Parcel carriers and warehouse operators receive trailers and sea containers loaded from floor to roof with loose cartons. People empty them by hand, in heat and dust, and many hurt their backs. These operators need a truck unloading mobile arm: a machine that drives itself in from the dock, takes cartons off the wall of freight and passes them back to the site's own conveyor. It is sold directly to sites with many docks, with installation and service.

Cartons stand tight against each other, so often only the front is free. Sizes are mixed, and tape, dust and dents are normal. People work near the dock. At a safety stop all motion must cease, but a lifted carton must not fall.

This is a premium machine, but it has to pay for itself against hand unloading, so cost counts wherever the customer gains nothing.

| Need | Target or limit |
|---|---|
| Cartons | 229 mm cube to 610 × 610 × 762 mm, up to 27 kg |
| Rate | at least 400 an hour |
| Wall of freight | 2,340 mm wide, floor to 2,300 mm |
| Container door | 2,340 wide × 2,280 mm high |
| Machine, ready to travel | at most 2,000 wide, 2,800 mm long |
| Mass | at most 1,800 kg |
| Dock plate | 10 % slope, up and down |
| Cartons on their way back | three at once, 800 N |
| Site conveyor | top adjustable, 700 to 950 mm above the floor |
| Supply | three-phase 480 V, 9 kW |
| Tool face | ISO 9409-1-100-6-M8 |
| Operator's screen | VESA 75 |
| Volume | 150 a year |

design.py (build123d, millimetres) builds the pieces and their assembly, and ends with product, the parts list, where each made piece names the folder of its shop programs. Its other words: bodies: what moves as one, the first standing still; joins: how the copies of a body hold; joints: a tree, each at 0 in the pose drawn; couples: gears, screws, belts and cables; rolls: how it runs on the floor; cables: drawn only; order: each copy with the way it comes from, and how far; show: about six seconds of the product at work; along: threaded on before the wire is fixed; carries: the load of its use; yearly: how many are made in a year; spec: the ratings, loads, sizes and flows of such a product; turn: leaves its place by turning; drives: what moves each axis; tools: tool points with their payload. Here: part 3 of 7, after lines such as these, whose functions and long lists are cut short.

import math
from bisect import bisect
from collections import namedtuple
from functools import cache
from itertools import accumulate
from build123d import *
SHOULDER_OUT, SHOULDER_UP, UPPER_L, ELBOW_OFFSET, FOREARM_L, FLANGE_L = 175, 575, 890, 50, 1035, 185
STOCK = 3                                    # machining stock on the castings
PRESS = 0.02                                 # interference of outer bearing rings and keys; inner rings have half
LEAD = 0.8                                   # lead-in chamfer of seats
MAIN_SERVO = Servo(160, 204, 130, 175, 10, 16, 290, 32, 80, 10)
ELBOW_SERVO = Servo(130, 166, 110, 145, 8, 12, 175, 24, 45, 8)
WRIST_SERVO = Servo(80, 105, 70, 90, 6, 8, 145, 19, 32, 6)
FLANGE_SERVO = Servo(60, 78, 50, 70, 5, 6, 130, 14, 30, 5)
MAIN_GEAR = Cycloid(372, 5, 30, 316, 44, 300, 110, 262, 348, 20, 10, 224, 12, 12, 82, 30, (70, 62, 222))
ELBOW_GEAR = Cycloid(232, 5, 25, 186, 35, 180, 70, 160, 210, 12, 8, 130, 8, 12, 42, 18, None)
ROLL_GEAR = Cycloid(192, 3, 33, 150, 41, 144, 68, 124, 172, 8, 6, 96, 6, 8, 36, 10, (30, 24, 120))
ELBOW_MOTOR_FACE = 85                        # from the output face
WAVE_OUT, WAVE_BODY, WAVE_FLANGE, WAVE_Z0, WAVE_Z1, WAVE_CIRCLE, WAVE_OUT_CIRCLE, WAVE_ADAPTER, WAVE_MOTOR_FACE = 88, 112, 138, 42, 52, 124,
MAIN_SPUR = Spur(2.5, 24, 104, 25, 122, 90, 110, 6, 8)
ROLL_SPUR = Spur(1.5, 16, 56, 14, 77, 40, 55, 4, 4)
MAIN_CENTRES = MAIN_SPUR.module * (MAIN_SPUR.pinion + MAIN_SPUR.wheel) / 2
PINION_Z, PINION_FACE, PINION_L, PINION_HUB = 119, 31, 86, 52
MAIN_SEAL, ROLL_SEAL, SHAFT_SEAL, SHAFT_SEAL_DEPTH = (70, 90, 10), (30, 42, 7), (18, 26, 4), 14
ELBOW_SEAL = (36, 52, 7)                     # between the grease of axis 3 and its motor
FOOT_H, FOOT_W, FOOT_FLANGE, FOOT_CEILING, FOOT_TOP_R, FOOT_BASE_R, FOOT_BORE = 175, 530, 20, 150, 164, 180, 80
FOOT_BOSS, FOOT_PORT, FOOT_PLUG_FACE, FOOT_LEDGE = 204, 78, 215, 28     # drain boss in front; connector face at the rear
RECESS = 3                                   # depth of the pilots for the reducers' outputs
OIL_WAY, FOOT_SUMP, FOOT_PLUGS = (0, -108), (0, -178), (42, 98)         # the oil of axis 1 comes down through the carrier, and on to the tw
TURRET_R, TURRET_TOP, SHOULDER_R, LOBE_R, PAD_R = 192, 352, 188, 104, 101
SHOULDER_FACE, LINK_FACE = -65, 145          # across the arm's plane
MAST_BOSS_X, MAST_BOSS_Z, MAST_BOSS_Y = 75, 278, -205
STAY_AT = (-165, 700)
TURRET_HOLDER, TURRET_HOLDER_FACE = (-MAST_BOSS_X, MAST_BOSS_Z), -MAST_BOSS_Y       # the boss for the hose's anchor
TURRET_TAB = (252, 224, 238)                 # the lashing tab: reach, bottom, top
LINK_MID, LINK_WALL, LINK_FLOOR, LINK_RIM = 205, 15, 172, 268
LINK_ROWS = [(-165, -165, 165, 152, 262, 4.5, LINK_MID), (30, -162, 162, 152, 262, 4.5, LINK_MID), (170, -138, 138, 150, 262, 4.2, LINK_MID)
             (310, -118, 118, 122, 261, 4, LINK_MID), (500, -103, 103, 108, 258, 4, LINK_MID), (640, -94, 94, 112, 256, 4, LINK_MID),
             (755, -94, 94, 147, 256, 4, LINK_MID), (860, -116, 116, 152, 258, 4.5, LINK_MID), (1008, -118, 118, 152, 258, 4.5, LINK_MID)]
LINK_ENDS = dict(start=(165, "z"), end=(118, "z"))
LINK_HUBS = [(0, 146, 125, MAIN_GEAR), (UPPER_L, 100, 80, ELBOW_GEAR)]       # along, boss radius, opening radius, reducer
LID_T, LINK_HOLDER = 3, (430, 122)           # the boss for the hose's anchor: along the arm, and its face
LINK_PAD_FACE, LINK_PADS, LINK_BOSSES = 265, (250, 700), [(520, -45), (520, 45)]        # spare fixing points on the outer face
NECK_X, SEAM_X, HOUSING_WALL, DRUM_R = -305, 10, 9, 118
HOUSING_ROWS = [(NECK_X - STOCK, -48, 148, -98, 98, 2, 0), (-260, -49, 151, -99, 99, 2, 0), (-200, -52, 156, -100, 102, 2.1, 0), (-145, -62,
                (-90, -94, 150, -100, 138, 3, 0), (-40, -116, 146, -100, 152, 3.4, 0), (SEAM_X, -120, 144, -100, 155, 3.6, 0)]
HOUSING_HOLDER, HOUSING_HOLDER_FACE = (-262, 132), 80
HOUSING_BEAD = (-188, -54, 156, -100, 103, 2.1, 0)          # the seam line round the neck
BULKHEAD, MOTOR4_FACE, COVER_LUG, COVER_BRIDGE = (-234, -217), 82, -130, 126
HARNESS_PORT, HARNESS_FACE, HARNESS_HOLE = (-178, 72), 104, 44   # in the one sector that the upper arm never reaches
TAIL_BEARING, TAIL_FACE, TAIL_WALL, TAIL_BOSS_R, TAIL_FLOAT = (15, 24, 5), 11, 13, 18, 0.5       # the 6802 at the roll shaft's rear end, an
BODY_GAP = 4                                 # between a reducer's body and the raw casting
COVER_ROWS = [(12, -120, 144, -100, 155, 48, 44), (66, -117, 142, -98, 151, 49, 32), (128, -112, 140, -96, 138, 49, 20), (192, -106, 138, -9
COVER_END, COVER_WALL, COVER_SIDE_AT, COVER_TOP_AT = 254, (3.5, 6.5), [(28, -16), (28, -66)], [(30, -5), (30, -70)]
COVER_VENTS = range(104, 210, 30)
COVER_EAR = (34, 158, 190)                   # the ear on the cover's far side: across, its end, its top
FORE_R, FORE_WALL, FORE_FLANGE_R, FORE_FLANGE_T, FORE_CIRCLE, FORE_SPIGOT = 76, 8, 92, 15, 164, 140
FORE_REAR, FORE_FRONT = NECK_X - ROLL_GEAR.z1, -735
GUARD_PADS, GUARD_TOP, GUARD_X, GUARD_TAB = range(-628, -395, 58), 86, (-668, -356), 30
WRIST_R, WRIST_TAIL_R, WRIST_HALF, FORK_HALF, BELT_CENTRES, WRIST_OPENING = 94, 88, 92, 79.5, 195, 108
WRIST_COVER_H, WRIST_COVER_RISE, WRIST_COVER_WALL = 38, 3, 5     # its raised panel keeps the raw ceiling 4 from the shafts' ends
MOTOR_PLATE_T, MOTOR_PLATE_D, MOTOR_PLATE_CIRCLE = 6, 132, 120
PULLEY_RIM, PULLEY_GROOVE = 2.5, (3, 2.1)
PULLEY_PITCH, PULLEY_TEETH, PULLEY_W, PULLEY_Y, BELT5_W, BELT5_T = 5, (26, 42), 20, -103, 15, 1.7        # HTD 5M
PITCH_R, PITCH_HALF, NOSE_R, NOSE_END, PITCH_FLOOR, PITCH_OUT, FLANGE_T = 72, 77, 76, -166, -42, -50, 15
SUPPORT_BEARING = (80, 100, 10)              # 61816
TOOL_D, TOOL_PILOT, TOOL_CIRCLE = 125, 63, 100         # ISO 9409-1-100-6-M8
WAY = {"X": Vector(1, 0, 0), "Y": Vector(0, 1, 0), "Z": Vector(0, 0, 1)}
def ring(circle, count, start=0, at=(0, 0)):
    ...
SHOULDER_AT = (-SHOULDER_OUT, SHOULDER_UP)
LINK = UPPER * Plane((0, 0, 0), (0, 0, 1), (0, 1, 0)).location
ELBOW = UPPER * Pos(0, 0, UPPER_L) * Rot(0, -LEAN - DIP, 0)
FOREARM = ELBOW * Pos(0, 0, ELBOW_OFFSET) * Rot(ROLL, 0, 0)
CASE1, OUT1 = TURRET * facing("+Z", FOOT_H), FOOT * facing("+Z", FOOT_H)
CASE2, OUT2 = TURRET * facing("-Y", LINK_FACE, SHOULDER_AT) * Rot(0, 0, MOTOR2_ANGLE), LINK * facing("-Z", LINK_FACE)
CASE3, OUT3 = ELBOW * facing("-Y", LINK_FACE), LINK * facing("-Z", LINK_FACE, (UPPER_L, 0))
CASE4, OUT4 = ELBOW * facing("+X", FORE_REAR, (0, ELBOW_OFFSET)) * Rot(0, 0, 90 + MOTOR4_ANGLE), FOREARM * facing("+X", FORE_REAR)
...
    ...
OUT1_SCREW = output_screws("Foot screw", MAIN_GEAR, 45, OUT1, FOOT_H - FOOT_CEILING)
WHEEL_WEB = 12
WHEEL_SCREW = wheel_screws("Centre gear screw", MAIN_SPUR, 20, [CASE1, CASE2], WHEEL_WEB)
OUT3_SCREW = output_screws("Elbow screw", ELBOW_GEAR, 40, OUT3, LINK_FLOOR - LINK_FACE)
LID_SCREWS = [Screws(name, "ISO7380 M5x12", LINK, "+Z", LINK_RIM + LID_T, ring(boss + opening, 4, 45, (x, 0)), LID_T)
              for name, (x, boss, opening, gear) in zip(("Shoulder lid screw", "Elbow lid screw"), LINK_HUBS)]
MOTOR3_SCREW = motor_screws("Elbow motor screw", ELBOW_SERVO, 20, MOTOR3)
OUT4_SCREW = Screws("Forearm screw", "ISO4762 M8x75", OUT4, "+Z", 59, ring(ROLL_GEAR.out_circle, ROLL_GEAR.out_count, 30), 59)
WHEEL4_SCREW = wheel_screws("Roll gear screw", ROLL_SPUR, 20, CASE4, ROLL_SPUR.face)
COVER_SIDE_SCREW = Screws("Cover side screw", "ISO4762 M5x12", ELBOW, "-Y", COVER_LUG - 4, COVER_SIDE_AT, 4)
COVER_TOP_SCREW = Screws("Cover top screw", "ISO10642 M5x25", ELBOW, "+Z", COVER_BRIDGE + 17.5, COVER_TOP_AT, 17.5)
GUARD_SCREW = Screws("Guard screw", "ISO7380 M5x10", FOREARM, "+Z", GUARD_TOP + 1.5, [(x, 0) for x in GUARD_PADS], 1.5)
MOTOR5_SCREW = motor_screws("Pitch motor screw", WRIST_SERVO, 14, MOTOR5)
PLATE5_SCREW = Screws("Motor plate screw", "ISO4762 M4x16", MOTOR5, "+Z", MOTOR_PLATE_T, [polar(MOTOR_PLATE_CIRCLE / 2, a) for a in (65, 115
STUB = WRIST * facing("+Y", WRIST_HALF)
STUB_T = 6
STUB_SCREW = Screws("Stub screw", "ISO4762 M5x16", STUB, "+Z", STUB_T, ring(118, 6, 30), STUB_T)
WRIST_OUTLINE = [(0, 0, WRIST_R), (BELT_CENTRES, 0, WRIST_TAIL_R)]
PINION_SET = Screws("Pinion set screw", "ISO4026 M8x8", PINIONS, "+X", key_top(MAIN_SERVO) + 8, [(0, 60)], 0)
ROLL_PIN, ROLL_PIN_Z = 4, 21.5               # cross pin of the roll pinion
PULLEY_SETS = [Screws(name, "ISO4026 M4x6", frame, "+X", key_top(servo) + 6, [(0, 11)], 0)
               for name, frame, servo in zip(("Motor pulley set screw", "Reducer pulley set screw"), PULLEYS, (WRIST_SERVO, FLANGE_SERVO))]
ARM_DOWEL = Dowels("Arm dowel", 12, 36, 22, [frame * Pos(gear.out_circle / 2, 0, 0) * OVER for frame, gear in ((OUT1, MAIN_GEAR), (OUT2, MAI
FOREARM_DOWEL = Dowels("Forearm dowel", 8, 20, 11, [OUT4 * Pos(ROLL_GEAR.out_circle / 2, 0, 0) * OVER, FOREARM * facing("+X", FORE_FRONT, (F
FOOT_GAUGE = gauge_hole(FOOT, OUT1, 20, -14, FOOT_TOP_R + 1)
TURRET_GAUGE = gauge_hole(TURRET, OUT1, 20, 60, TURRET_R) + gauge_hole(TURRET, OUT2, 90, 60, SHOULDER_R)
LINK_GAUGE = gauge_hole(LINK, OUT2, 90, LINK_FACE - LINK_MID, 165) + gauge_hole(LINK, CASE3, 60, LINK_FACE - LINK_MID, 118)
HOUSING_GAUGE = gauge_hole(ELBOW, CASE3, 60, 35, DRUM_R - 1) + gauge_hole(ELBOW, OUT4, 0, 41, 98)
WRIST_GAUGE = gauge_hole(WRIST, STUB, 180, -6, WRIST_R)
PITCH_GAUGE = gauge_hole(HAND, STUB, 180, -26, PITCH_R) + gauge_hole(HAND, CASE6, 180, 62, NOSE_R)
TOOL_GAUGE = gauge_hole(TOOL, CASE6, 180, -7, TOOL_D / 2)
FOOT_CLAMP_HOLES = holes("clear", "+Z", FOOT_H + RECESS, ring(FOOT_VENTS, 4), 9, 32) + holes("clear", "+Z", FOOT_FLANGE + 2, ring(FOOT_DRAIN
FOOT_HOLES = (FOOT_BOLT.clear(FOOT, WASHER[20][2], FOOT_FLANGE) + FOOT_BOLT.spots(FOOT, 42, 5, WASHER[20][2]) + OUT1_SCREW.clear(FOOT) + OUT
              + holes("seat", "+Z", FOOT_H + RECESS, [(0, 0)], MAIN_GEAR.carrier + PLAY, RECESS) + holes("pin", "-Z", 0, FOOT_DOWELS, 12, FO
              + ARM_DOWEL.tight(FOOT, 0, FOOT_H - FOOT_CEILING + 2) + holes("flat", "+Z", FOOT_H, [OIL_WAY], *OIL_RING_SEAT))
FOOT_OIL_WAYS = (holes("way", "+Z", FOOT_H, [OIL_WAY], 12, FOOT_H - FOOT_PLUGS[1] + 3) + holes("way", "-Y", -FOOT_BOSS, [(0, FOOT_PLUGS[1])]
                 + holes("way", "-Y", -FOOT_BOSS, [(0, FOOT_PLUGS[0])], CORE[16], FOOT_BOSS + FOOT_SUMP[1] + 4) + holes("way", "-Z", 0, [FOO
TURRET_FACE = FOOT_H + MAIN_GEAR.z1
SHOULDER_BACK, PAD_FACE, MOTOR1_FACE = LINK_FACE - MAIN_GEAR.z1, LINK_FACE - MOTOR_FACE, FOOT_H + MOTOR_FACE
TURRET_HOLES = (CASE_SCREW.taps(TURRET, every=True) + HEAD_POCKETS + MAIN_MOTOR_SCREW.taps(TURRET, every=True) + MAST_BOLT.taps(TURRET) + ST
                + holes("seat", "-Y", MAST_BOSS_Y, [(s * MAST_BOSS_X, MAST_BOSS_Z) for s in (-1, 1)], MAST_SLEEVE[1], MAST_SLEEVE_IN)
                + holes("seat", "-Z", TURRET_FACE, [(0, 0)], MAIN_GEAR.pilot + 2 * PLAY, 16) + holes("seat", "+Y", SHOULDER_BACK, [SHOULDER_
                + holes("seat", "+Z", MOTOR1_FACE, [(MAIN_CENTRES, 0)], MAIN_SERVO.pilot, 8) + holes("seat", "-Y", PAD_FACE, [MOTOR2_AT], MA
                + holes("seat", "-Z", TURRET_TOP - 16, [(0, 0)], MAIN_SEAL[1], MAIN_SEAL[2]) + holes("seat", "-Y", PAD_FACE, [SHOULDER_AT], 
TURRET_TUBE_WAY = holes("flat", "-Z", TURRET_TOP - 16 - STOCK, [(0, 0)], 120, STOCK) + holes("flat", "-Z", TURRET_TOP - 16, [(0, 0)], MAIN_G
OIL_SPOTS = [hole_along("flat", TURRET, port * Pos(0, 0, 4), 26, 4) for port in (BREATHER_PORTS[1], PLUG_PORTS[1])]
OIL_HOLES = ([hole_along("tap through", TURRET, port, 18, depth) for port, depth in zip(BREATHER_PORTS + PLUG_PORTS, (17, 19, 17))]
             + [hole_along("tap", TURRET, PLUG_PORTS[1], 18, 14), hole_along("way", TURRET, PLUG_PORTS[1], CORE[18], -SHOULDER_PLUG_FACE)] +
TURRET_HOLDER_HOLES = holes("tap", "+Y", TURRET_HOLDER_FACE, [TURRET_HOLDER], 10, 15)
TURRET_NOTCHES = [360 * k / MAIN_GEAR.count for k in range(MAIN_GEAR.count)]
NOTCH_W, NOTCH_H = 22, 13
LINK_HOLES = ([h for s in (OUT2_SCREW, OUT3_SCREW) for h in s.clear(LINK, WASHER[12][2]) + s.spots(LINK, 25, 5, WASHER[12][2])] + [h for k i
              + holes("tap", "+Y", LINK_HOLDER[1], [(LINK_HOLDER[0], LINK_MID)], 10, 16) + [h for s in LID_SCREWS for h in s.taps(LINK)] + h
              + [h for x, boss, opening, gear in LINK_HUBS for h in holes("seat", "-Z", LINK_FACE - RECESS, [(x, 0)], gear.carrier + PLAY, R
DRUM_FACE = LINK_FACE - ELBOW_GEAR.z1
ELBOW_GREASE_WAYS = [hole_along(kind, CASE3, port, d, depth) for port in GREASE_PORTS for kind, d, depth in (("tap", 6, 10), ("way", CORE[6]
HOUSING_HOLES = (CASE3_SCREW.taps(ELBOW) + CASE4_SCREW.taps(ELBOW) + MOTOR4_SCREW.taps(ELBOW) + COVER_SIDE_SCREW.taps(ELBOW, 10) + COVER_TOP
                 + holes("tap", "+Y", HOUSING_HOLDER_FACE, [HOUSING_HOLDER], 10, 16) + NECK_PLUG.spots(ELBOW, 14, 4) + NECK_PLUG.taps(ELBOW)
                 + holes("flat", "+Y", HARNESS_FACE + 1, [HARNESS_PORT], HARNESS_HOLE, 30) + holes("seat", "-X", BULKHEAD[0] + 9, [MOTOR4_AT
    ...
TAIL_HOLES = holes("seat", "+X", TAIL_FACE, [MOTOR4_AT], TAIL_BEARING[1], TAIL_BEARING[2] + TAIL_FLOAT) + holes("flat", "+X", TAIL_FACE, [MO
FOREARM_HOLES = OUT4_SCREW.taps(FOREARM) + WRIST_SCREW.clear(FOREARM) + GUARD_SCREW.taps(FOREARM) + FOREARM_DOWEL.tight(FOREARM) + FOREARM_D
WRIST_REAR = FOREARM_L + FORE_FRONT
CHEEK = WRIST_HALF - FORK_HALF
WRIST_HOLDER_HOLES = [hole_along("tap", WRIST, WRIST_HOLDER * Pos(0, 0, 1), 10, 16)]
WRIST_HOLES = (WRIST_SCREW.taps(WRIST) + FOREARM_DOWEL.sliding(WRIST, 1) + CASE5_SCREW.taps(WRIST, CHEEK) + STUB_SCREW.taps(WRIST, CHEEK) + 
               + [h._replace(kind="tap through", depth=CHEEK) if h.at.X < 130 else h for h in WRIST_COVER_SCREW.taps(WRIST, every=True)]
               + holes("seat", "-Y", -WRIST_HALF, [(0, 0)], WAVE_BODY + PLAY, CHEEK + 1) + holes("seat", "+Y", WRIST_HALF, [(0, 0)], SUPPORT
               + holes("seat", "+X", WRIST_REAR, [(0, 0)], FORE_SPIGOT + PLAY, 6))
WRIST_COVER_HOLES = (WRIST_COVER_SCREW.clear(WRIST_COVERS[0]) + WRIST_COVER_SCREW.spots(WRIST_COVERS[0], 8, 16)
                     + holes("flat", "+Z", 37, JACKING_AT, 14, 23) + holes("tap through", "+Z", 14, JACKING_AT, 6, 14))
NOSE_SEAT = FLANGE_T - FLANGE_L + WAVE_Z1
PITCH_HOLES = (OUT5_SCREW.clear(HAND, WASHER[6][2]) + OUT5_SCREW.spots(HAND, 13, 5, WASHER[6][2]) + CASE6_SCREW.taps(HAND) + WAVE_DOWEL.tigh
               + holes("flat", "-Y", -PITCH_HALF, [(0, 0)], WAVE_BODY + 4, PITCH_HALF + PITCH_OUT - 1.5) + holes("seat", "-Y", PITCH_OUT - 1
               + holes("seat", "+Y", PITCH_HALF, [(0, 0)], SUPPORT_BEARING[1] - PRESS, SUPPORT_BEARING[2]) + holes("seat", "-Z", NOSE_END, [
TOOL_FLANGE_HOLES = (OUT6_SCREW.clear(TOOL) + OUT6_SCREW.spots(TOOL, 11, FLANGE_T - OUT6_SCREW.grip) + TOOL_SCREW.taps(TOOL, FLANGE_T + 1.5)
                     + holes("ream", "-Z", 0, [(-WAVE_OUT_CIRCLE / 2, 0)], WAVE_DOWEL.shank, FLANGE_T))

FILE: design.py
# ---------------------------------------------------------------- the arm's castings
# Each has an outside and a room, both of which take the machining stock, so that pattern and core come from them too.
def foot_outside(stock=0):
    with BuildPart() as p:
        top = FOOT_H + RECESS + stock
        lofted("Z", [(z, rect(z / 20 - FOOT_W / 2, FOOT_W / 2 - z / 20, z / 20 - FOOT_W / 2, FOOT_W / 2 - z / 20, 150 - z / 20)) for z in (-stock, FOOT_FLANGE + 1.5)])
        turned("Z", [(0, 10), (FOOT_BASE_R + 34, 10), (FOOT_BASE_R + 33, FOOT_FLANGE + 1), (FOOT_BASE_R, FOOT_FLANGE + 6, 30), (FOOT_TOP_R, FOOT_H - 8), (FOOT_TOP_R - 0.4, top), (0, top)])
        lofted("Z", [(10, rect(-72, 72, -194, -100, 16)), (FOOT_H - 6, rect(-68, 68, -188, -100, 14))])                                  # front pad
        lofted("Z", [(9, rect(-28, 28, -FOOT_BOSS - 4.5, -150, 6)), (104, rect(-26, 26, -FOOT_BOSS - 2.4, -150, 6)), (122, rect(-12, 12, -FOOT_BOSS - 2, -150, 6))])
        lofted("Z", [(11, rect(-84, 84, 100, FOOT_PLUG_FACE + 5, 8)), (144, rect(-80, 80, 100, FOOT_PLUG_FACE + 2, 8))])                            # connector pad
        for angle in (45, 135, 225, 315):
            rib = lambda z, reach, half_width: (z, Rot(0, 0, angle) * rect(150, reach, -half_width, half_width, 4))
            lofted("Z", [rib(12, 292, 10), rib(30, 286, 9), rib(88, 168, 7)])
    return p.part


def foot_room(stock=0):
    with BuildPart() as p:
        turned("Z", [(0, -stock), (FOOT_BASE_R - 14, -stock), (FOOT_TOP_R - 14, FOOT_CEILING - 1.5, 12), (FOOT_BORE / 2, FOOT_CEILING - 1.5), (FOOT_BORE / 2 - 1, FOOT_H + RECESS + stock), (0, FOOT_H + RECESS + stock)])
        slab("Y", disc(FOOT_PORT, (0, 88)), 100, FOOT_PLUG_FACE + 6)
        lofted("Z", [(z, rect(-k, k, -FOOT_BASE_R, OIL_WAY[1] + k, 8)) for z, k in ((FOOT_PLUGS[1] - 14, 13), (FOOT_CEILING, 15))], Mode.SUBTRACT)       # the rib for the oil way
    return p.part


@cache
def make_foot():
    with BuildPart() as p:
        add(foot_outside())
        add(foot_room(), mode=Mode.SUBTRACT)
        for a, b in ((FOOT_PLUG_FACE, FOOT_W), (-FOOT_W, -FOOT_BOSS)):
            block(-90, 90, a, b, FOOT_LEDGE, FOOT_H, Mode.SUBTRACT)
        drill(FOOT_HOLES + FOOT_CLAMP_HOLES + FOOT_GAUGE)
        for way in FOOT_OIL_WAYS:
            drill([way])
    return p.part


SHOULDER_LEDGE = TURRET_TOP + 6
SHOULDER_OUTLINE = [(*SHOULDER_AT, SHOULDER_R), (-140, 366, 50), (-114, 366, 50), (*MOTOR2_AT, LOBE_R)]


def pad(axis, at, r, root, face, stock):
    """A round pad with 3 degrees of draft, whose face is machined."""
    cone(axis, at, r + abs(face - root) * 0.05, root, r - stock * 0.05, face + math.copysign(stock, face - root))


def turret_outside(stock=0):
    with BuildPart() as p:
        lean = 0.03
        lofted("Y", [(SHOULDER_BACK + STOCK, hull(SHOULDER_OUTLINE, (SHOULDER_BACK + STOCK) * lean - 2)), (0, hull(SHOULDER_OUTLINE, -2))])
        lofted("Y", [(y, hull(SHOULDER_OUTLINE, inset)) for y, inset in ((0, -2), (-20, -0.5), (-40, 5), (-56, 16), (SHOULDER_FACE, 30))], ruled=False)
        turned("Z", [(0, TURRET_FACE - 2 * stock), (TURRET_R, TURRET_FACE - 2 * stock), (TURRET_R, TURRET_TOP - 10, 22), (0, TURRET_TOP + 8)])
        with BuildPart():
            turned("Z", [(0, 262), (PAD_R, 280, 14), (PAD_R, MOTOR1_FACE + 2 * stock), (0, MOTOR1_FACE + 2 * stock)], (MAIN_CENTRES, 0))
            edge = MAIN_CENTRES - MAIN_SERVO.square / 2
            slope = lambda y, k: (y, outline([(edge - 30 + k, MOTOR1_FACE - 32), (edge + 12 + k, MOTOR1_FACE + 10), (edge - 30 + k, MOTOR1_FACE + 10)]))
            lofted("Y", [slope(-80, 6), slope(0, 2), slope(80, 6)], Mode.SUBTRACT)
        pad("Y", MOTOR2_AT, PAD_R - 2, -10, PAD_FACE, stock)
        pad("Y", SHOULDER_AT, 58, -50, PAD_FACE, stock)
        pad("Y", STAY_AT, 20, -42, PAD_FACE, stock)
        for side in (-1, 1):
            pad("Y", (side * MAST_BOSS_X, MAST_BOSS_Z), 22, -150, MAST_BOSS_Y, stock)
        pad("Y", TURRET_HOLDER, 16, 150, TURRET_HOLDER_FACE, 0)
        lofted("Y", [(y, rect(-238 + k, -170, 356 + k, 420, 8)) for y, k in ((-36, 2), (0, 0), (36, 2))])                                 # lug under the shoulder
        reach, low, high = TURRET_TAB
        lofted("Y", [(y, rect(k - reach, -170, low + k, high - k, 3)) for y, k in ((-24, 0.8), (0, 0), (24, 0.8))])
    return p.part


def turret_rooms(stock=0):
    """The gear chambers of axes 1 and 2."""
    mouth, chamber = MAIN_GEAR.body / 2 + 4, [(*SHOULDER_AT, SHOULDER_R), (-135, 402, 50), (-108, 402, 50), (*MOTOR2_AT, LOBE_R)]
    with BuildPart() as lower:
        turned("Z", [(0, TURRET_FACE - 2 * stock), (mouth, TURRET_FACE - 2 * stock), (mouth, 242), (172, 256, 8), (172, TURRET_TOP - 16 - STOCK, 8), (0, TURRET_TOP - 16 - STOCK)])
        throat, top = MAIN_SERVO.pilot / 2 - 4, MOTOR1_FACE + 2 * stock
        turned("Z", [(0, 290), (84, 290, 8), (84, TURRET_TOP - 4, 8), (throat, MOTOR1_FACE - 26), (throat, top), (0, top)], (MAIN_CENTRES, 0))
    with BuildPart() as upper:
        lofted("Y", [(y, hull(chamber, inset)) for y, inset in ((88, 20), (0, 15), (-28, 20), (-46, 36))])
        cone("Y", STAY_AT, 20, -50, 16, -34, Mode.SUBTRACT)
        cone("Y", SHOULDER_AT, mouth, 70, mouth, SHOULDER_BACK + stock)
        cone("Y", SHOULDER_AT, 38, -30, 38, PAD_FACE - stock)
        cone("Y", MOTOR2_AT, MAIN_SERVO.pilot / 2 - 4, -30, MAIN_SERVO.pilot / 2 - 4, PAD_FACE - stock)
    return lower.part, upper.part


@cache
def make_turret():
    with BuildPart() as p:
        add(turret_outside())
        for room in turret_rooms():
            add(room, mode=Mode.SUBTRACT)
        block(-400, 100, SHOULDER_BACK, SHOULDER_BACK + 10, SHOULDER_LEDGE, 800, Mode.SUBTRACT)
        drill(TURRET_HOLES + TURRET_TUBE_WAY + OIL_SPOTS + OIL_HOLES + TURRET_HOLDER_HOLES + TURRET_GAUGE)
        notch = hull([(MAIN_GEAR.circle / 2, 0, NOTCH_W / 2), (TURRET_R + 10, 0, NOTCH_W / 2)])
        slab("Z", [Rot(0, 0, angle) * notch for angle in TURRET_NOTCHES], TURRET_FACE, TURRET_FACE + NOTCH_H, Mode.SUBTRACT)
    return p.part

def link_outside(stock=0):
    with BuildPart() as p:
        add(body(LINK_ROWS, **LINK_ENDS))
        for x, boss, opening, gear in LINK_HUBS:
            pad("Z", (x, 0), boss - 3, LINK_MID - 4, LINK_FACE - RECESS, stock)
            pad("Z", (x, 0), boss, LINK_MID + 4, LINK_RIM, stock)
        turned("Y", [(0, 96), (20, 96), (15, LINK_HOLDER[1]), (0, LINK_HOLDER[1])], (LINK_HOLDER[0], LINK_MID))
        for x in LINK_PADS:
            lofted("Z", [(z, hull([(x, -18, r), (x, 18, r)])) for z, r in ((LINK_PAD_FACE - 15, 19), (LINK_PAD_FACE, 17))])
        for at in LINK_BOSSES:
            pad("Z", at, 12, LINK_PAD_FACE - 15, LINK_PAD_FACE, 0)
    return p.part


def link_room(stock=0):
    with BuildPart() as p:
        add(body(LINK_ROWS, LINK_WALL, **LINK_ENDS))
        for x, boss, opening, gear in LINK_HUBS:
            turned("Z", sleeve(0, 2 * boss - 8, LINK_FACE, LINK_FLOOR + 1.5), (x, 0), Mode.SUBTRACT)
            turned("Z", sleeve(2 * opening - 8, 2 * boss - 4, LINK_RIM - 26, LINK_RIM), (x, 0), Mode.SUBTRACT)
            cone("Z", (x, 0), opening, LINK_FLOOR + 12, opening + 2, LINK_RIM + stock)
        cone("Z", (0, 0), 38, LINK_FACE - RECESS - stock, 38, LINK_FLOOR + 5)
    return p.part


@cache
def make_upper_arm():
    with BuildPart() as p:
        add(link_outside())
        add(link_room(), mode=Mode.SUBTRACT)
        drill(LINK_HOLES + LINK_GAUGE)
    return p.part


def housing_outside(stock=0):
    """Without the drum and the brackets that stand behind the seam."""
    with BuildPart() as p:
        add(body(HOUSING_ROWS, at=Plane.XZ))
        x, y0, y1, z0, z1, n, mid = HOUSING_BEAD
        add(Solid.make_loft([Plane.XZ * section(x + dx, y0 - k, y1 + k, z0 - k, z1 + k, n, mid, math.tan(math.radians(1.5)), 0) for dx, k in ((-6, -4), (0, 2), (6, -4))], True))
        pad("Y", HOUSING_HOLDER, 13, 0, HOUSING_HOLDER_FACE, 0)
        pad("Y", HARNESS_PORT, HARNESS_HOLE / 2 + 5, 60, HARNESS_FACE, 0)
        if not stock:
            block(NECK_X - 20, NECK_X, -150, 150, -100, 200, Mode.SUBTRACT)
    return p.part


def housing_drum(stock=0):
    with BuildPart() as p:
        turned("Y", [(0, 10), (DRUM_R + 0.6, 10), (DRUM_R - 1.6 - stock * 0.02, DRUM_FACE + stock), (0, DRUM_FACE + stock)])
    return p.part


def housing_brackets(stock=0):
    """The bridge with the plate for motor 4 and the hanger for its shaft's rear bearing, and the lug for the cover."""
    with BuildPart() as p:
        y, z = MOTOR4_AT
        slab("X", rect(y - 44, y + 46, z - 44, z + 41, 12), MOTOR4_FACE - 12, MOTOR4_FACE + stock)
        slab("X", hull([(y, z, TAIL_BOSS_R), (y + 22, COVER_BRIDGE - 10, 4), (y - 22, COVER_BRIDGE - 10, 4)]), TAIL_FACE - TAIL_WALL, TAIL_FACE - 2)
        cone("X", MOTOR4_AT, TAIL_BOSS_R - 0.5, TAIL_FACE - 3, TAIL_BOSS_R - 0.5, TAIL_FACE + stock)
        slab("X", rect(y + 38, 24, 62, 104, 4), MOTOR4_FACE - 14, MOTOR4_FACE - 2)
        slab("Y", outline([(-20, COVER_BRIDGE - 16), (MOTOR4_FACE - 6, COVER_BRIDGE - 16), (MOTOR4_FACE - 6, COVER_BRIDGE), (SEAM_X - 1, COVER_BRIDGE), (SEAM_X - 1, 137), (-20, 137)]), -80, 4)
        slab("Z", outline([(-12, COVER_LUG + 10), (42, COVER_LUG + 10), (42, COVER_LUG), (SEAM_X - 1, COVER_LUG), (SEAM_X - 1, -141), (-12, -141)]), -76, -6)
        block(-19, SEAM_X - 2, -149, -135, -45, -7)
    return p.part


DRUM_MOUTH, NECK_MOUTH = ELBOW_GEAR.pilot / 2 - 2, ROLL_GEAR.pilot / 2 - 2


def drum_room(stock=0):
    """Widens behind the pilot, so that the reducer's body touches no raw metal."""
    r = ELBOW_GEAR.body / 2 + BODY_GAP
    with BuildPart() as p:
        turned("Y", [(0, 2), (r, 2), (r, DRUM_FACE - 11), (DRUM_MOUTH, DRUM_FACE - 8), (DRUM_MOUTH, DRUM_FACE + stock), (0, DRUM_FACE + stock)])
    return p.part


def housing_room(stock=0):
    with BuildPart() as p:
        add(body(HOUSING_ROWS, HOUSING_WALL, at=Plane.XZ))
        block(NECK_X - 20, BULKHEAD[1], -150, 150, -100, 200, Mode.SUBTRACT)
        add(housing_drum(), mode=Mode.SUBTRACT)
        add(drum_room(stock))
        r, past = ROLL_GEAR.body / 2 + BODY_GAP, FORE_REAR + ROLL_GEAR.length + 4
        turned("X", [(0, NECK_X - STOCK), (NECK_MOUTH, NECK_X - STOCK), (NECK_MOUTH, NECK_X + 6), (r, NECK_X + 9), (r, past), (NECK_MOUTH, past + 6), (NECK_MOUTH, BULKHEAD[0] - stock), (0, BULKHEAD[0] - stock)], (0, ELBOW_OFFSET))
    return p.part


@cache
def make_elbow_housing():
    with BuildPart() as p:
        add(housing_outside())
        add(housing_drum())
        add(housing_room(), mode=Mode.SUBTRACT)
        add(housing_brackets())
        drill(HOUSING_HOLES + TAIL_HOLES + HOUSING_GAUGE)
    return p.part


def cover_section(bottom, top, far, near, cut, r, inset=0):
    y0, y1, z0, z1, c, r = -near + inset, -far - inset, bottom + inset, top - inset, cut - 0.6 * inset, max(r - inset, 2)
    return outline([(y0 + c, z0, r), (y1 - c, z0, r), (y1, z0 + c, r), (y1, z1 - c, r), (y1 - c, z1, r), (y0 + c, z1, r), (y0, z1 - c, r), (y0, z0 + c, r)])


def cover_outside(walls=(0, 0)):
    """Or its inside: the wall thickens from the mouth to the closed end, where it is fed."""
    thin, wall = walls
    with BuildPart() as p:
        x, *last = COVER_ROWS[-1]
        lofted("X", [(row[0], cover_section(*row[1:], thin + (wall - thin) * row[0] / x)) for row in COVER_ROWS], ruled=False)
        lofted("X", [(x, cover_section(*last, wall)), (COVER_END - 1.2 * wall, cover_section(*last, 14 + wall / 2))])
    return p.part


def cover_ear():
    y, end, top = COVER_EAR
    with BuildPart() as p:
        lofted("X", [(x, rect(y - half, y + half, 135, z, 1.5)) for x, half, z in ((COVER_ROWS[0][0], 5, top + 3), (end, 2.4, top))])
    return p.part


def cover_room():
    with BuildPart() as p:
        add(cover_outside(COVER_WALL))
        for x, z in COVER_SIDE_AT:                                                                                                        # screw lugs
            slab("Z", outline([(5, COVER_LUG), (x + 12, COVER_LUG), (x + 42, -160), (5, -160)]), z - 10, z + 10, Mode.SUBTRACT)
        for x, y in COVER_TOP_AT:
            slab("Y", outline([(5, COVER_BRIDGE), (x + 10, COVER_BRIDGE), (x + 40, 158), (5, 158)]), y - 10, y + 10, Mode.SUBTRACT)
    return p.part


COVER_SLOT_W = 6
COVER_SLOTS = [[(x + 14, -80), (x, -96)] for x in COVER_VENTS] + [[(x + 14, 112), (x, 128)] for x in COVER_VENTS]                        # vents in the near chamfers
COVER_HOLES = COVER_SIDE_SCREW.clear(ELBOW) + COVER_SIDE_SCREW.spots(ELBOW, 12, 22) + COVER_TOP_SCREW.clear(ELBOW)


@cache
def make_motor_cover():
    with BuildPart() as p:
        add(cover_outside())
        add(cover_ear())
        add(cover_room(), mode=Mode.SUBTRACT)
        cone("Y", (0, 0), DRUM_R + 4, 8, DRUM_R + 4, 130, Mode.SUBTRACT)
        drill(COVER_HOLES)
        slab("Y", [hull([(*a, COVER_SLOT_W / 2), (*b, COVER_SLOT_W / 2)]) for a, b in COVER_SLOTS], -152, -70, Mode.SUBTRACT)
    return p.part


def octagon(r, corner=14):
    return outline([(*p, corner) for p in ring(2 * r, 8)])


FORE_NECK_R, FORE_NECK_L, FORE_BACK = FORE_R - 1.5, 8, FORE_FRONT + FORE_FLANGE_T
FORE_FLANGE = [(0, FORE_FRONT - 5), (FORE_SPIGOT / 2 - 0.03 - LEAD, FORE_FRONT - 5), (FORE_SPIGOT / 2 - 0.03, FORE_FRONT - 5 + LEAD), (FORE_SPIGOT / 2 - 0.03, FORE_FRONT),
               (FORE_FLANGE_R, FORE_FRONT), (FORE_FLANGE_R, FORE_BACK), (0, FORE_BACK)]


def forearm_outside(stock=0):
    """Without the front flange."""
    with BuildPart() as p:
        slab("X", octagon(FORE_R + 1), FORE_FRONT + 5, FORE_REAR - 10)
        turned("X", [(0, FORE_FRONT + 5), (FORE_NECK_R, FORE_FRONT + 5), (FORE_NECK_R, FORE_BACK + FORE_NECK_L + 2), (FORE_R - 8, FORE_BACK + 20), (0, FORE_BACK + 20)])
        turned("X", [(0, FORE_REAR - 70), (FORE_R - 8, FORE_REAR - 66), (FORE_R + 2, FORE_REAR - 34, 40), (FORE_R + 2, FORE_REAR + 2 + 1.5 * stock), (0, FORE_REAR + 2 + 1.5 * stock)])
        for x in GUARD_PADS:
            cone("Z", (x, 0), 15, 60, 11 - stock * 0.15, GUARD_TOP + stock)
    return p.part


def forearm_room(stock=0):
    with BuildPart() as p:
        r = FORE_R - FORE_WALL - 5
        turned("X", [(0, FORE_FRONT - 5 - 1.5 * stock), (r, FORE_FRONT - 5 - 1.5 * stock), (r, FORE_REAR - 52, 20), (34, FORE_REAR - 24, 6), (34, FORE_REAR + 2 + 1.5 * stock), (0, FORE_REAR + 2 + 1.5 * stock)])
    return p.part


@cache
def make_forearm():
    with BuildPart() as p:
        add(forearm_outside())
        turned("X", FORE_FLANGE)
        turned("X", sleeve(2 * FORE_NECK_R, 2 * FORE_FLANGE_R, FORE_BACK, FORE_BACK + FORE_NECK_L), mode=Mode.SUBTRACT)
        add(forearm_room(), mode=Mode.SUBTRACT)
        drill(holes("seat", "+X", FORE_REAR + 2, [(0, 0)], ROLL_GEAR.carrier, 2) + FOREARM_HOLES)
    return p.part


def wrist_outside(stock=0):
    with BuildPart() as p:
        half = WRIST_HALF + stock
        lofted("Y", [(-half, hull(WRIST_OUTLINE, stock * 0.025)), (0, hull(WRIST_OUTLINE, -WRIST_HALF * 0.025)), (half, hull(WRIST_OUTLINE, stock * 0.025))])
        turned("X", [(0, BELT_CENTRES), (WRIST_TAIL_R - 4, BELT_CENTRES), (WRIST_HALF - 1, WRIST_REAR - 22, 60), (WRIST_HALF - 1, WRIST_REAR + 2 * stock), (0, WRIST_REAR + 2 * stock)])
    return p.part


def wrist_gap():
    """Between the cheeks, up to the round front of the motor's room."""
    with BuildPart() as p:
        lofted("Y", [(y, rect(-WRIST_R - 30 + k, BELT_CENTRES - 20 - k, -WRIST_R - 30 + k, WRIST_R + 30 - k)) for y, k in ((-FORK_HALF, 2), (0, 0), (FORK_HALF, 2))])
        slab("Y", hull([(BELT_CENTRES, 0, 80), (BELT_CENTRES + 120, 0, 150)]), -WRIST_HALF, WRIST_HALF, Mode.SUBTRACT)
    return p.part


def wrist_room(stock=0):
    with BuildPart() as p:
        half, opening = WRIST_HALF + stock, WRIST_OPENING / 2
        turned("Y", [(0, -half), (opening, -half), (opening, -FORK_HALF), (68, -FORK_HALF, 6), (68, FORK_HALF, 6), (opening, FORK_HALF), (opening, half), (0, half)], (BELT_CENTRES, 0))
        cone("X", (0, 0), 62, BELT_CENTRES + 5, FORE_SPIGOT / 2 - 4, WRIST_REAR + 2 * stock)
    return p.part


@cache
def make_wrist_housing():
    with BuildPart() as p:
        add(wrist_outside())
        add(wrist_gap(), mode=Mode.SUBTRACT)
        add(wrist_room(), mode=Mode.SUBTRACT)
        drill(WRIST_HOLES + WRIST_HOLDER_HOLES + WRIST_GAUGE)
    return p.part


def wrist_cover_outside(stock=0):
    with BuildPart() as p:
        lofted("Z", [(-stock, hull(WRIST_OUTLINE, -stock * 0.05)), (10, hull(WRIST_OUTLINE, 0.5))])
        lofted("Z", [(z, hull(WRIST_OUTLINE, inset)) for z, inset in ((10, 0.5), (19, 3), (28, 9), (35, 17), (WRIST_COVER_H, 25))], ruled=False)
        lofted("Z", [(WRIST_COVER_H, hull(WRIST_OUTLINE, 28)), (WRIST_COVER_H + WRIST_COVER_RISE, hull(WRIST_OUTLINE, 32))])
    return p.part


def wrist_cover_room(stock=0):
    with BuildPart() as p:
        lofted("Z", [(z, hull(WRIST_OUTLINE, inset)) for z, inset in ((-stock, 20 - stock * 0.05), (24, 21.2), (30, 24), (WRIST_COVER_H + WRIST_COVER_RISE - WRIST_COVER_WALL, 34))])
    return p.part


@cache
def make_wrist_cover():
    with BuildPart() as p:
        add(wrist_cover_outside())
        add(wrist_cover_room(), mode=Mode.SUBTRACT)
        drill(WRIST_COVER_HOLES)
    return p.part


def pitch_outside(stock=0):
    with BuildPart() as p:
        turned("Y", [(0, -PITCH_HALF - 2 * stock), (PITCH_R, -PITCH_HALF - 2 * stock), (PITCH_R, PITCH_HALF + 2 * stock), (0, PITCH_HALF + 2 * stock)])
        turned("Z", [(0, -10), (56, -10), (NOSE_R, -98, 70), (NOSE_R, NOSE_END - 2 * stock), (0, NOSE_END - 2 * stock)])
    return p.part


def pitch_room(stock=0):
    with BuildPart() as p:
        floor, mouth, end = PITCH_FLOOR + 1.5, SUPPORT_BEARING[1] / 2 - 3, NOSE_END - 2 * stock
        turned("Y", [(0, floor), (60, floor, 8), (60, 58, 8), (mouth, 62), (mouth, PITCH_HALF + 2 * stock), (0, PITCH_HALF + 2 * stock)])
        turned("Z", [(0, -35), (40, -35), (40, -68), (47, -82), (47, NOSE_SEAT - stock), (WAVE_FLANGE / 2 - 4, NOSE_SEAT - stock), (WAVE_FLANGE / 2 - 4, end), (0, end)])
    return p.part


@cache
def make_pitch_body():
    with BuildPart() as p:
        add(pitch_outside())
        add(pitch_room(), mode=Mode.SUBTRACT)
        drill(PITCH_HOLES + PITCH_GAUGE)
    return p.part


# ---------------------------------------------------------------- the arm's turned, cut and folded pieces
def keyway(servo, a, b):
    block(0, key_top(servo) + 0.3, -servo.key / 2, servo.key / 2, a, b, Mode.SUBTRACT)


def set_screw_hole(screws, radius, bore):
    """The radial tapped hole of a set screw on the piece's +x side."""
    return holes("tap through", "+X", radius, [(0, screws.pattern[0].position.Z)], screws.d, radius - bore)


MAIN_TIP, ROLL_TIP = ((s.module * (s.pinion / 2 + 1), s.module * (s.wheel / 2 + 1)) for s in (MAIN_SPUR, ROLL_SPUR))
PINION_PROFILE = [(MAIN_SERVO.shaft / 2, 0), (MAIN_TIP[0], 0), (MAIN_TIP[0], PINION_FACE), (PINION_HUB / 2, PINION_FACE), (PINION_HUB / 2, PINION_L - 1), (PINION_HUB / 2 - 1, PINION_L),
                  (MAIN_SERVO.shaft / 2 + LEAD, PINION_L), (MAIN_SERVO.shaft / 2, PINION_L - LEAD)]
CENTRE_GEAR_PROFILE = [(MAIN_SPUR.hub / 2 + LEAD, 0), (MAIN_TIP[1], 0), (MAIN_TIP[1], MAIN_SPUR.face), (MAIN_TIP[1] - 18, MAIN_SPUR.face), (MAIN_TIP[1] - 22, WHEEL_WEB), (MAIN_SPUR.hub / 2, WHEEL_WEB), (MAIN_SPUR.hub / 2, LEAD)]
ROLL_SHAFT, ROLL_SHAFT_L, ROLL_SHAFT_FRONT = 15, 304, FORE_REAR + ROLL_SPUR.z - 1
ROLL_SHOULDERS = (BULKHEAD[0] + 9 - ROLL_SHAFT_FRONT, TAIL_FACE - TAIL_BEARING[2] - ROLL_SHAFT_FRONT)       # the rear one has a cone that opens the seal's lip
ROLL_SHAFT_PROFILE = [(0, 0), (ROLL_SHAFT / 2 - LEAD, 0), (ROLL_SHAFT / 2, LEAD), (ROLL_SHAFT / 2, ROLL_SHOULDERS[0]), (SHAFT_SEAL[0] / 2, ROLL_SHOULDERS[0]), (SHAFT_SEAL[0] / 2, ROLL_SHOULDERS[1] - 3),
                      (SHAFT_SEAL[0] / 2 - 0.7, ROLL_SHOULDERS[1]), (ROLL_SHAFT / 2, ROLL_SHOULDERS[1]), (ROLL_SHAFT / 2, ROLL_SHAFT_L - LEAD), (ROLL_SHAFT / 2 - LEAD, ROLL_SHAFT_L), (0, ROLL_SHAFT_L)]
ROLL_SHAFT_HOLES = holes("ream", "+X", 8, [(0, ROLL_PIN_Z)], ROLL_PIN, 16)
ROLL_PINION_PROFILE = [(ROLL_SHAFT / 2, 0), (ROLL_TIP[0], 0), (ROLL_TIP[0], ROLL_SPUR.face + 2), (10, ROLL_SPUR.face + 2), (10, 27), (9.7, 27), (9.7, 28), (ROLL_SHAFT / 2 + 0.5, 28), (ROLL_SHAFT / 2, 27.5)]
ROLL_GEAR_PROFILE = [(ROLL_SPUR.hub / 2 + LEAD, 0), (ROLL_TIP[1], 0), (ROLL_TIP[1], ROLL_SPUR.face), (ROLL_SPUR.hub / 2, ROLL_SPUR.face), (ROLL_SPUR.hub / 2, LEAD)]
CENTRE_GEARS, ROLL_WHEEL = [case * Pos(0, 0, MAIN_SPUR.z) for case in (CASE1, CASE2)], CASE4 * Pos(0, 0, ROLL_SPUR.z)
PINION_HOLES, ROLL_PINION_HOLES = set_screw_hole(PINION_SET, PINION_HUB / 2, key_top(MAIN_SERVO)), holes("ream", "+X", 10, [(0, ROLL_PIN_Z)], ROLL_PIN, 20)


def cut_teeth(module, count, face):
    slab("Z", disc(module * (count + 6)) - teeth(module, count), 0, face, Mode.SUBTRACT)


@cache
def make_main_pinion():
    with BuildPart() as p:
        turned("Z", PINION_PROFILE)
        cut_teeth(MAIN_SPUR.module, MAIN_SPUR.pinion, PINION_FACE)
        keyway(MAIN_SERVO, 0, PINION_L)
        drill(PINION_HOLES)
    return p.part


@cache
def make_centre_gear():
    with BuildPart() as p:
        turned("Z", CENTRE_GEAR_PROFILE)
        cut_teeth(MAIN_SPUR.module, MAIN_SPUR.wheel, MAIN_SPUR.face)
        drill(WHEEL_SCREW.clear(CENTRE_GEARS[0]))
    return p.part


def make_roll_pinion():
    with BuildPart() as p:
        turned("Z", ROLL_PINION_PROFILE)
        cut_teeth(ROLL_SPUR.module, ROLL_SPUR.pinion, ROLL_SPUR.face + 2)
        drill(ROLL_PINION_HOLES)
    return p.part


def make_roll_gear():
    with BuildPart() as p:
        turned("Z", ROLL_GEAR_PROFILE)
        cut_teeth(ROLL_SPUR.module, ROLL_SPUR.wheel, ROLL_SPUR.face)
        drill(WHEEL4_SCREW.clear(ROLL_WHEEL))
    return p.part


def make_roll_shaft():
    """The pinion holds the front bearing against one shoulder, the coupling the rear one against the other."""
    with BuildPart() as p:
        turned("Z", ROLL_SHAFT_PROFILE)
        drill(ROLL_SHAFT_HOLES)
    return p.part


PULLEY_R = [round(n * PULLEY_PITCH / math.pi / 2 - 0.57, 2) for n in PULLEY_TEETH]
PULLEY_SHAFTS = (WRIST_SERVO, FLANGE_SERVO)
PULLEY_PROFILES = [[(s.shaft / 2 + 0.5, 0), (r + 3, 0), (r + 3, PULLEY_RIM), (r, PULLEY_RIM), (r, PULLEY_W), (s.shaft / 2 + 0.5, PULLEY_W), (s.shaft / 2, PULLEY_W - 0.5), (s.shaft / 2, 0.5)] for r, s in zip(PULLEY_R, PULLEY_SHAFTS)]
PULLEY_HOLES = [set_screw_hole(screws, r, key_top(s)) for screws, r, s in zip(PULLEY_SETS, PULLEY_R, PULLEY_SHAFTS)]


def pulley(k):
    with BuildPart() as p:
        turned("Z", PULLEY_PROFILES[k])
        wide, deep = PULLEY_GROOVE
        groove = hull([(PULLEY_R[k] - deep + wide / 2, 0, wide / 2), (PULLEY_R[k] + 1.2, 0, wide / 2)])
        slab("Z", [Rot(0, 0, 360 * n / PULLEY_TEETH[k]) * groove for n in range(PULLEY_TEETH[k])], PULLEY_RIM, PULLEY_W, Mode.SUBTRACT)
        keyway(PULLEY_SHAFTS[k], 0, PULLEY_W)
        drill(PULLEY_HOLES[k])
    return p.part


def make_motor_pulley():
    return pulley(0)


def make_reducer_pulley():
    return pulley(1)


MOTOR_PLATE_HOLES = MOTOR5_SCREW.taps(MOTOR5, MOTOR_PLATE_T)


def make_motor_plate():
    """Its slots let the belt be tensioned."""
    with BuildPart() as p:
        slab("Z", disc(MOTOR_PLATE_D) - disc(WRIST_SERVO.pilot + 0.3), 0, MOTOR_PLATE_T)
        slab("Z", [hull([(h.at.X - 1.5, h.at.Y, 2.3), (h.at.X + 1.5, h.at.Y, 2.3)]) for h in PLATE5_SCREW.clear(MOTOR5)], 0, MOTOR_PLATE_T, Mode.SUBTRACT)
        drill(MOTOR_PLATE_HOLES)
    return p.part


STUB_END = PITCH_HALF - SUPPORT_BEARING[2] - WRIST_HALF
STUB_PROFILE = [(30, STUB_END), (SUPPORT_BEARING[0] / 2 - LEAD, STUB_END), ((SUPPORT_BEARING[0] + PRESS / 2) / 2, STUB_END + LEAD), ((SUPPORT_BEARING[0] + PRESS / 2) / 2, PITCH_HALF - WRIST_HALF), (43, PITCH_HALF - WRIST_HALF), (43, -CHEEK),
                (SUPPORT_BEARING[1] / 2, -CHEEK), (SUPPORT_BEARING[1] / 2 + 0.98, 1 - CHEEK), (SUPPORT_BEARING[1] / 2 + 0.98, 0), (66, 0), (66, STUB_T), (32, STUB_T), (30, STUB_T - 2)]


def make_stub_axle():
    """Carries the far side of the pitch body; the cable of motor 6 runs through it."""
    with BuildPart() as p:
        turned("Z", STUB_PROFILE)
        drill(STUB_SCREW.clear(STUB))
    return p.part


TOOL_PROFILE = [(15, 6), (TOOL_PILOT / 2, 6), (TOOL_PILOT / 2, LEAD), (TOOL_PILOT / 2 + LEAD, 0), (TOOL_D / 2 - 1, 0), (TOOL_D / 2, 1), (TOOL_D / 2, FLANGE_T + 1.5),
                (WAVE_OUT / 2 + 0.5, FLANGE_T + 1.5), (WAVE_OUT / 2, FLANGE_T + 1), (WAVE_OUT / 2, FLANGE_T), (15, FLANGE_T)]


def make_tool_flange():
    """ISO 9409-1-100-6-M8."""
    with BuildPart() as p:
        turned("Z", TOOL_PROFILE)
        drill(TOOL_FLANGE_HOLES + TOOL_GAUGE)
    return p.part


LIDS = [LINK * Pos(x, 0, LINK_RIM) for x, *_ in LINK_HUBS]


def make_shoulder_lid():
    with BuildPart() as p:
        slab("Z", disc(2 * LINK_HUBS[0][1]), 0, LID_T)
        drill(LID_SCREWS[0].clear(LIDS[0]))
    return p.part


def make_elbow_lid():
    with BuildPart() as p:
        slab("Z", disc(2 * LINK_HUBS[1][1]) - disc(HARNESS_HOLE), 0, LID_T)
        drill(LID_SCREWS[1].clear(LIDS[1]))
    return p.part


GUARD_SIDE = [(-79, -76), (-88, 0), (-76, 52), (-34, GUARD_TOP)]


def make_forearm_guard():
    with BuildPart() as p:
        slab("X", folded(GUARD_SIDE + [(-y, z) for y, z in GUARD_SIDE[::-1]], 1.5, 2), *GUARD_X)
        for s in (-1, 1):                                                                                                                 # the tabs at its front
            a, b = (Vector(GUARD_X[0], s * y, z) for y, z in GUARD_SIDE[2:])
            corners = [a + (b - a) * share - WAY["X"] * reach for share, reach in ((0.1, 0), (0.35, GUARD_TAB), (0.65, GUARD_TAB), (0.9, 0))]
            extrude(Face(Wire.make_polygon(corners)), amount=1.5, dir=WAY["X"].cross(b - a) * s)
        drill(GUARD_SCREW.clear(FOREARM))
    return p.part


# ---------------------------------------------------------------- bought drive units, by their catalogue sizes
@cache
def make_ring(bore, outside, a, b):
    with BuildPart() as p:
        turned("Z", sleeve(bore, outside, a, b))
    return p.part


def servo_rooms(s):
    """Inside radius, and where stator, brake and resolver lie."""
    return s.square * 0.43, (-0.56 * s.length, -s.flange - 0.1 * s.length), (-0.8 * s.length, -0.68 * s.length), (-0.93 * s.length, -0.85 * s.length)

@cache
def make_servo_case(s):
    inside, stator, brake, resolver = servo_rooms(s)
    r, cap, race = s.square / 2 - (2 if s.square > 70 else 0.5), s.square * (0.49 if s == MAIN_SERVO else 0.42), s.shaft * 0.95
    with BuildPart() as p:
        slab("Z", rect(-s.square / 2, s.square / 2, -s.square / 2, s.square / 2) & disc(s.corner), -s.flange, 0)
        turned("Z", [(0, 3), (s.pilot / 2 - 0.6, 3), (s.pilot / 2 - 0.02, 2.4), (s.pilot / 2 - 0.02, -s.flange), (r, -s.flange), (r, -0.66 * s.length), (cap - 2, -0.66 * s.length), (cap - 2, -0.67 * s.length),
                     (cap, -0.67 * s.length), (cap, -s.length, s.square / 16), (0, -s.length)])
        block(-s.square * 0.14, s.square * 0.14, 0, s.square * 0.62, -0.64 * s.length, -0.46 * s.length)                                 # sockets
        turned("Z", [(0, 3), (s.shaft / 2 + 0.1, 3), (s.shaft / 2 + 0.1, -2), (race, -2), (race, -2 - s.shaft / 2), (inside, -2 - s.shaft / 2), (inside, -0.6 * s.length), (race, -0.6 * s.length), (race, brake[1]),
                     (s.square * 0.36, brake[1]), (s.square * 0.36, -0.97 * s.length), (0, -0.97 * s.length)], mode=Mode.SUBTRACT)
        drill(holes("clear", "+Z", 0, ring(s.circle, 4, 45), CLEAR[s.screw], s.flange))
    return p.part


@cache
def make_servo_rotor(s):
    inside, stator, brake, resolver = servo_rooms(s)
    r, pack = s.shaft / 2, s.square * 0.25
    with BuildPart() as p:
        turned("Z", [(0, s.reach), (r - 0.6, s.reach), (r, s.reach - 0.6), (r, stator[1]), (pack, stator[1]), (pack, stator[0]), (r, stator[0]), (r, resolver[0]), (0, resolver[0])])
        block(0, key_top(s), -s.key / 2, s.key / 2, 0.35 * s.reach, s.reach - 2)
    return p.part


def servo_inside(s, part):
    inside, stator, brake, resolver = servo_rooms(s)
    return make_ring(*{"stator": (s.square * 0.5 + 1.5, 2 * inside, *stator), "brake": (s.shaft + 0.4, s.square * 0.72, *brake), "resolver": (s.shaft + 1, s.square * 0.72, *resolver),
                       "bearing": (s.shaft + 0.06, 1.9 * s.shaft, -2 - s.shaft / 2, -2)}[part])


def servo_bearings(s, frames):
    return [f * Pos(0, 0, z) * servo_inside(s, "bearing") for f in frames for z in (0, -0.6 * s.length + 2)]


THROW = 1.2                                  # eccentricity of the crankshafts


def cycloid_levels(g):
    """The two discs, and the two main bearings."""
    return [(0.35 * g.length, 0.52 * g.length), (0.53 * g.length, 0.7 * g.length)], [(0.18 * g.length, 0.3 * g.length), (0.74 * g.length, 0.86 * g.length)]


def input_d(g):
    return g.tube[0] * 1.2 + 2 if g.tube else 36


CYCLOID_TAPS = {MAIN_GEAR: OUT1_SCREW.taps(OUT1), ELBOW_GEAR: OUT3_SCREW.taps(OUT3), ROLL_GEAR: []}
CYCLOID_PINS = {MAIN_GEAR: ARM_DOWEL.sliding(OUT1) + holes("clear", "-Z", 0, [OIL_WAY], 10, 0.33 * MAIN_GEAR.length), ELBOW_GEAR: ARM_DOWEL.sliding(OUT3, 2), ROLL_GEAR: FOREARM_DOWEL.sliding(OUT4)}


@cache
def make_cycloid_case(g, screws, heads=False):
    inner, discs = g.carrier / 2 + 0.2, cycloid_levels(g)[0]
    with BuildPart() as p:
        turned("Z", [(inner, g.z0), (g.flange / 2 - 1, g.z0), (g.flange / 2, g.z0 + 1), (g.flange / 2, g.z1), (g.pilot / 2 - 0.02, g.z1), (g.pilot / 2 - 0.02, g.pilot_to - 1), (g.body / 2, g.pilot_to), (g.body / 2, g.length - 2), (inner, g.length - 2)])
        slab("Z", [disc(g.carrier / 40, at) for at in ring(2 * inner, 24)], discs[0][0], discs[1][1])                                     # ring pins
        if not g.tube:
            turned("Z", [(inner, g.length - 2), (g.body / 2, g.length - 2), (g.body / 2, ELBOW_MOTOR_FACE), (ELBOW_SERVO.pilot / 2, ELBOW_MOTOR_FACE), (ELBOW_SERVO.pilot / 2, ELBOW_MOTOR_FACE - 4),
                         (ELBOW_SEAL[1] / 2, ELBOW_MOTOR_FACE - 4), (ELBOW_SEAL[1] / 2, g.length + 3), (inner, g.length + 3)])
            drill(MOTOR3_SCREW.taps(CASE3, 12) + ELBOW_GREASE_WAYS)
        if g is ROLL_GEAR:                                                                                                              # the notches round its rim
            slab("Z", [disc(7, at) for at in ring(g.flange, 32, 180 / 32)], g.z1 - 12, g.z1 - 3, Mode.SUBTRACT)
        if heads:                                                                                                                       # the screws of its seal ring
            slab("Z", [disc(CAP_HEAD[g.screw], at) for at in ring(g.circle, g.count)], g.z1, g.z1 + g.screw)
        drill(screws.clear(screws.frames[0]) + screws.spots(screws.frames[0], CAP_HEAD[g.screw] + 1.5, g.screw + 1))
    return p.part


@cache
def make_cycloid_output(g):
    r, neck, (discs, bearings) = g.carrier / 2 - 0.02, g.carrier * 0.46, cycloid_levels(g)
    hole, front = input_d(g) / 2 + 0.1, 0.33 * g.length
    with BuildPart() as p:
        turned("Z", [(0, 0), (r - LEAD, 0), (r, LEAD), (r, bearings[0][0] - 0.1), (neck, bearings[0][0] - 0.1), (neck, front), (0, front)])
        turned("Z", sleeve(2 * hole, 2 * neck, 0.72 * g.length, g.length))
        slab("Z", [disc(1.3 * g.crank, at) for at in ring(2 * g.crank_r, 3, 60)], front, 0.72 * g.length)
        slab("Z", [disc(g.crank, at) for at in ring(2 * g.crank_r, 3)], 0.2 * g.length, g.length, Mode.SUBTRACT)
        if g.tube:
            slab("Z", disc(g.tube[0]), front, g.tube[2])
            slab("Z", disc(g.tube[1]), 0, g.tube[2], Mode.SUBTRACT)
        drill(CYCLOID_TAPS[g] or OUT4_SCREW.clear(OUT4) + OUT4_SCREW.spots(OUT4, 13.6, 9))
        drill(CYCLOID_PINS[g])
    return p.part


@cache
def make_cycloid_disc(g):
    """Drawn about its own centre, which the cranks hold THROW off the axis."""
    with BuildPart() as p:
        a, b = cycloid_levels(g)[0][0]
        slab("Z", disc(g.carrier * 0.975 - 2 * THROW - 0.4), 0, b - a)
        bolts = [] if CYCLOID_TAPS[g] else [disc(g.out_screw + 4, at) for at in ring(g.out_circle, g.out_count, 30)]
        slab("Z", [disc(input_d(g) + 4)] + [disc(1.3 * g.crank + 3, at) for at in ring(2 * g.crank_r, 3, 60)] + [disc(g.crank + 4, at) for at in ring(2 * g.crank_r, 3)] + bolts, 0, b - a, Mode.SUBTRACT)
    return p.part


@cache
def make_crankshaft(g):
    with BuildPart() as p:
        slab("Z", disc(g.crank), 0.2 * g.length, g.length)
        for side, levels in zip((1, -1), cycloid_levels(g)[0]):
            slab("Z", disc(g.crank + 4, (side * THROW, 0)), *levels)
    return p.part


def cycloid_discs(g, frames):
    return [f * Pos(side * THROW, 0, a) * make_cycloid_disc(g) for f in frames for side, (a, b) in zip((1, -1), cycloid_levels(g)[0])]


def crankshafts(g, frames):
    return [f * Pos(*at, 0) * make_crankshaft(g) for f in frames for at in ring(2 * g.crank_r, 3)]


def main_bearings(g, frames):
    return [f * Pos(0, 0, a) * make_ring(g.carrier * 0.92 + 0.1, g.carrier + 0.4, 0, 0.12 * g.length) for f in frames for a, b in cycloid_levels(g)[1]]


@cache
def make_hollow_input(g, spur, screws):
    bore, r, hub, rim = g.tube[0] / 2 + 0.3, input_d(g) / 2, spur.hub / 2 - 0.02, spur.circle / 2 + 1.1 * spur.screw
    a, b = 0.703 * g.length, 0.717 * g.length
    with BuildPart() as p:
        turned("Z", [(bore, 0.34 * g.length), (r, 0.34 * g.length), (r, a), (r + 3, a), (r + 3, b), (r, b), (r, g.length + 0.3), (rim, g.length + 0.3), (rim, spur.z), (hub, spur.z), (hub, spur.z + 7.4), (hub - 0.6, spur.z + 8), (bore, spur.z + 8)])
        drill(screws.taps(screws.frames[0], spur.z - g.length - 0.3))
    return p.part
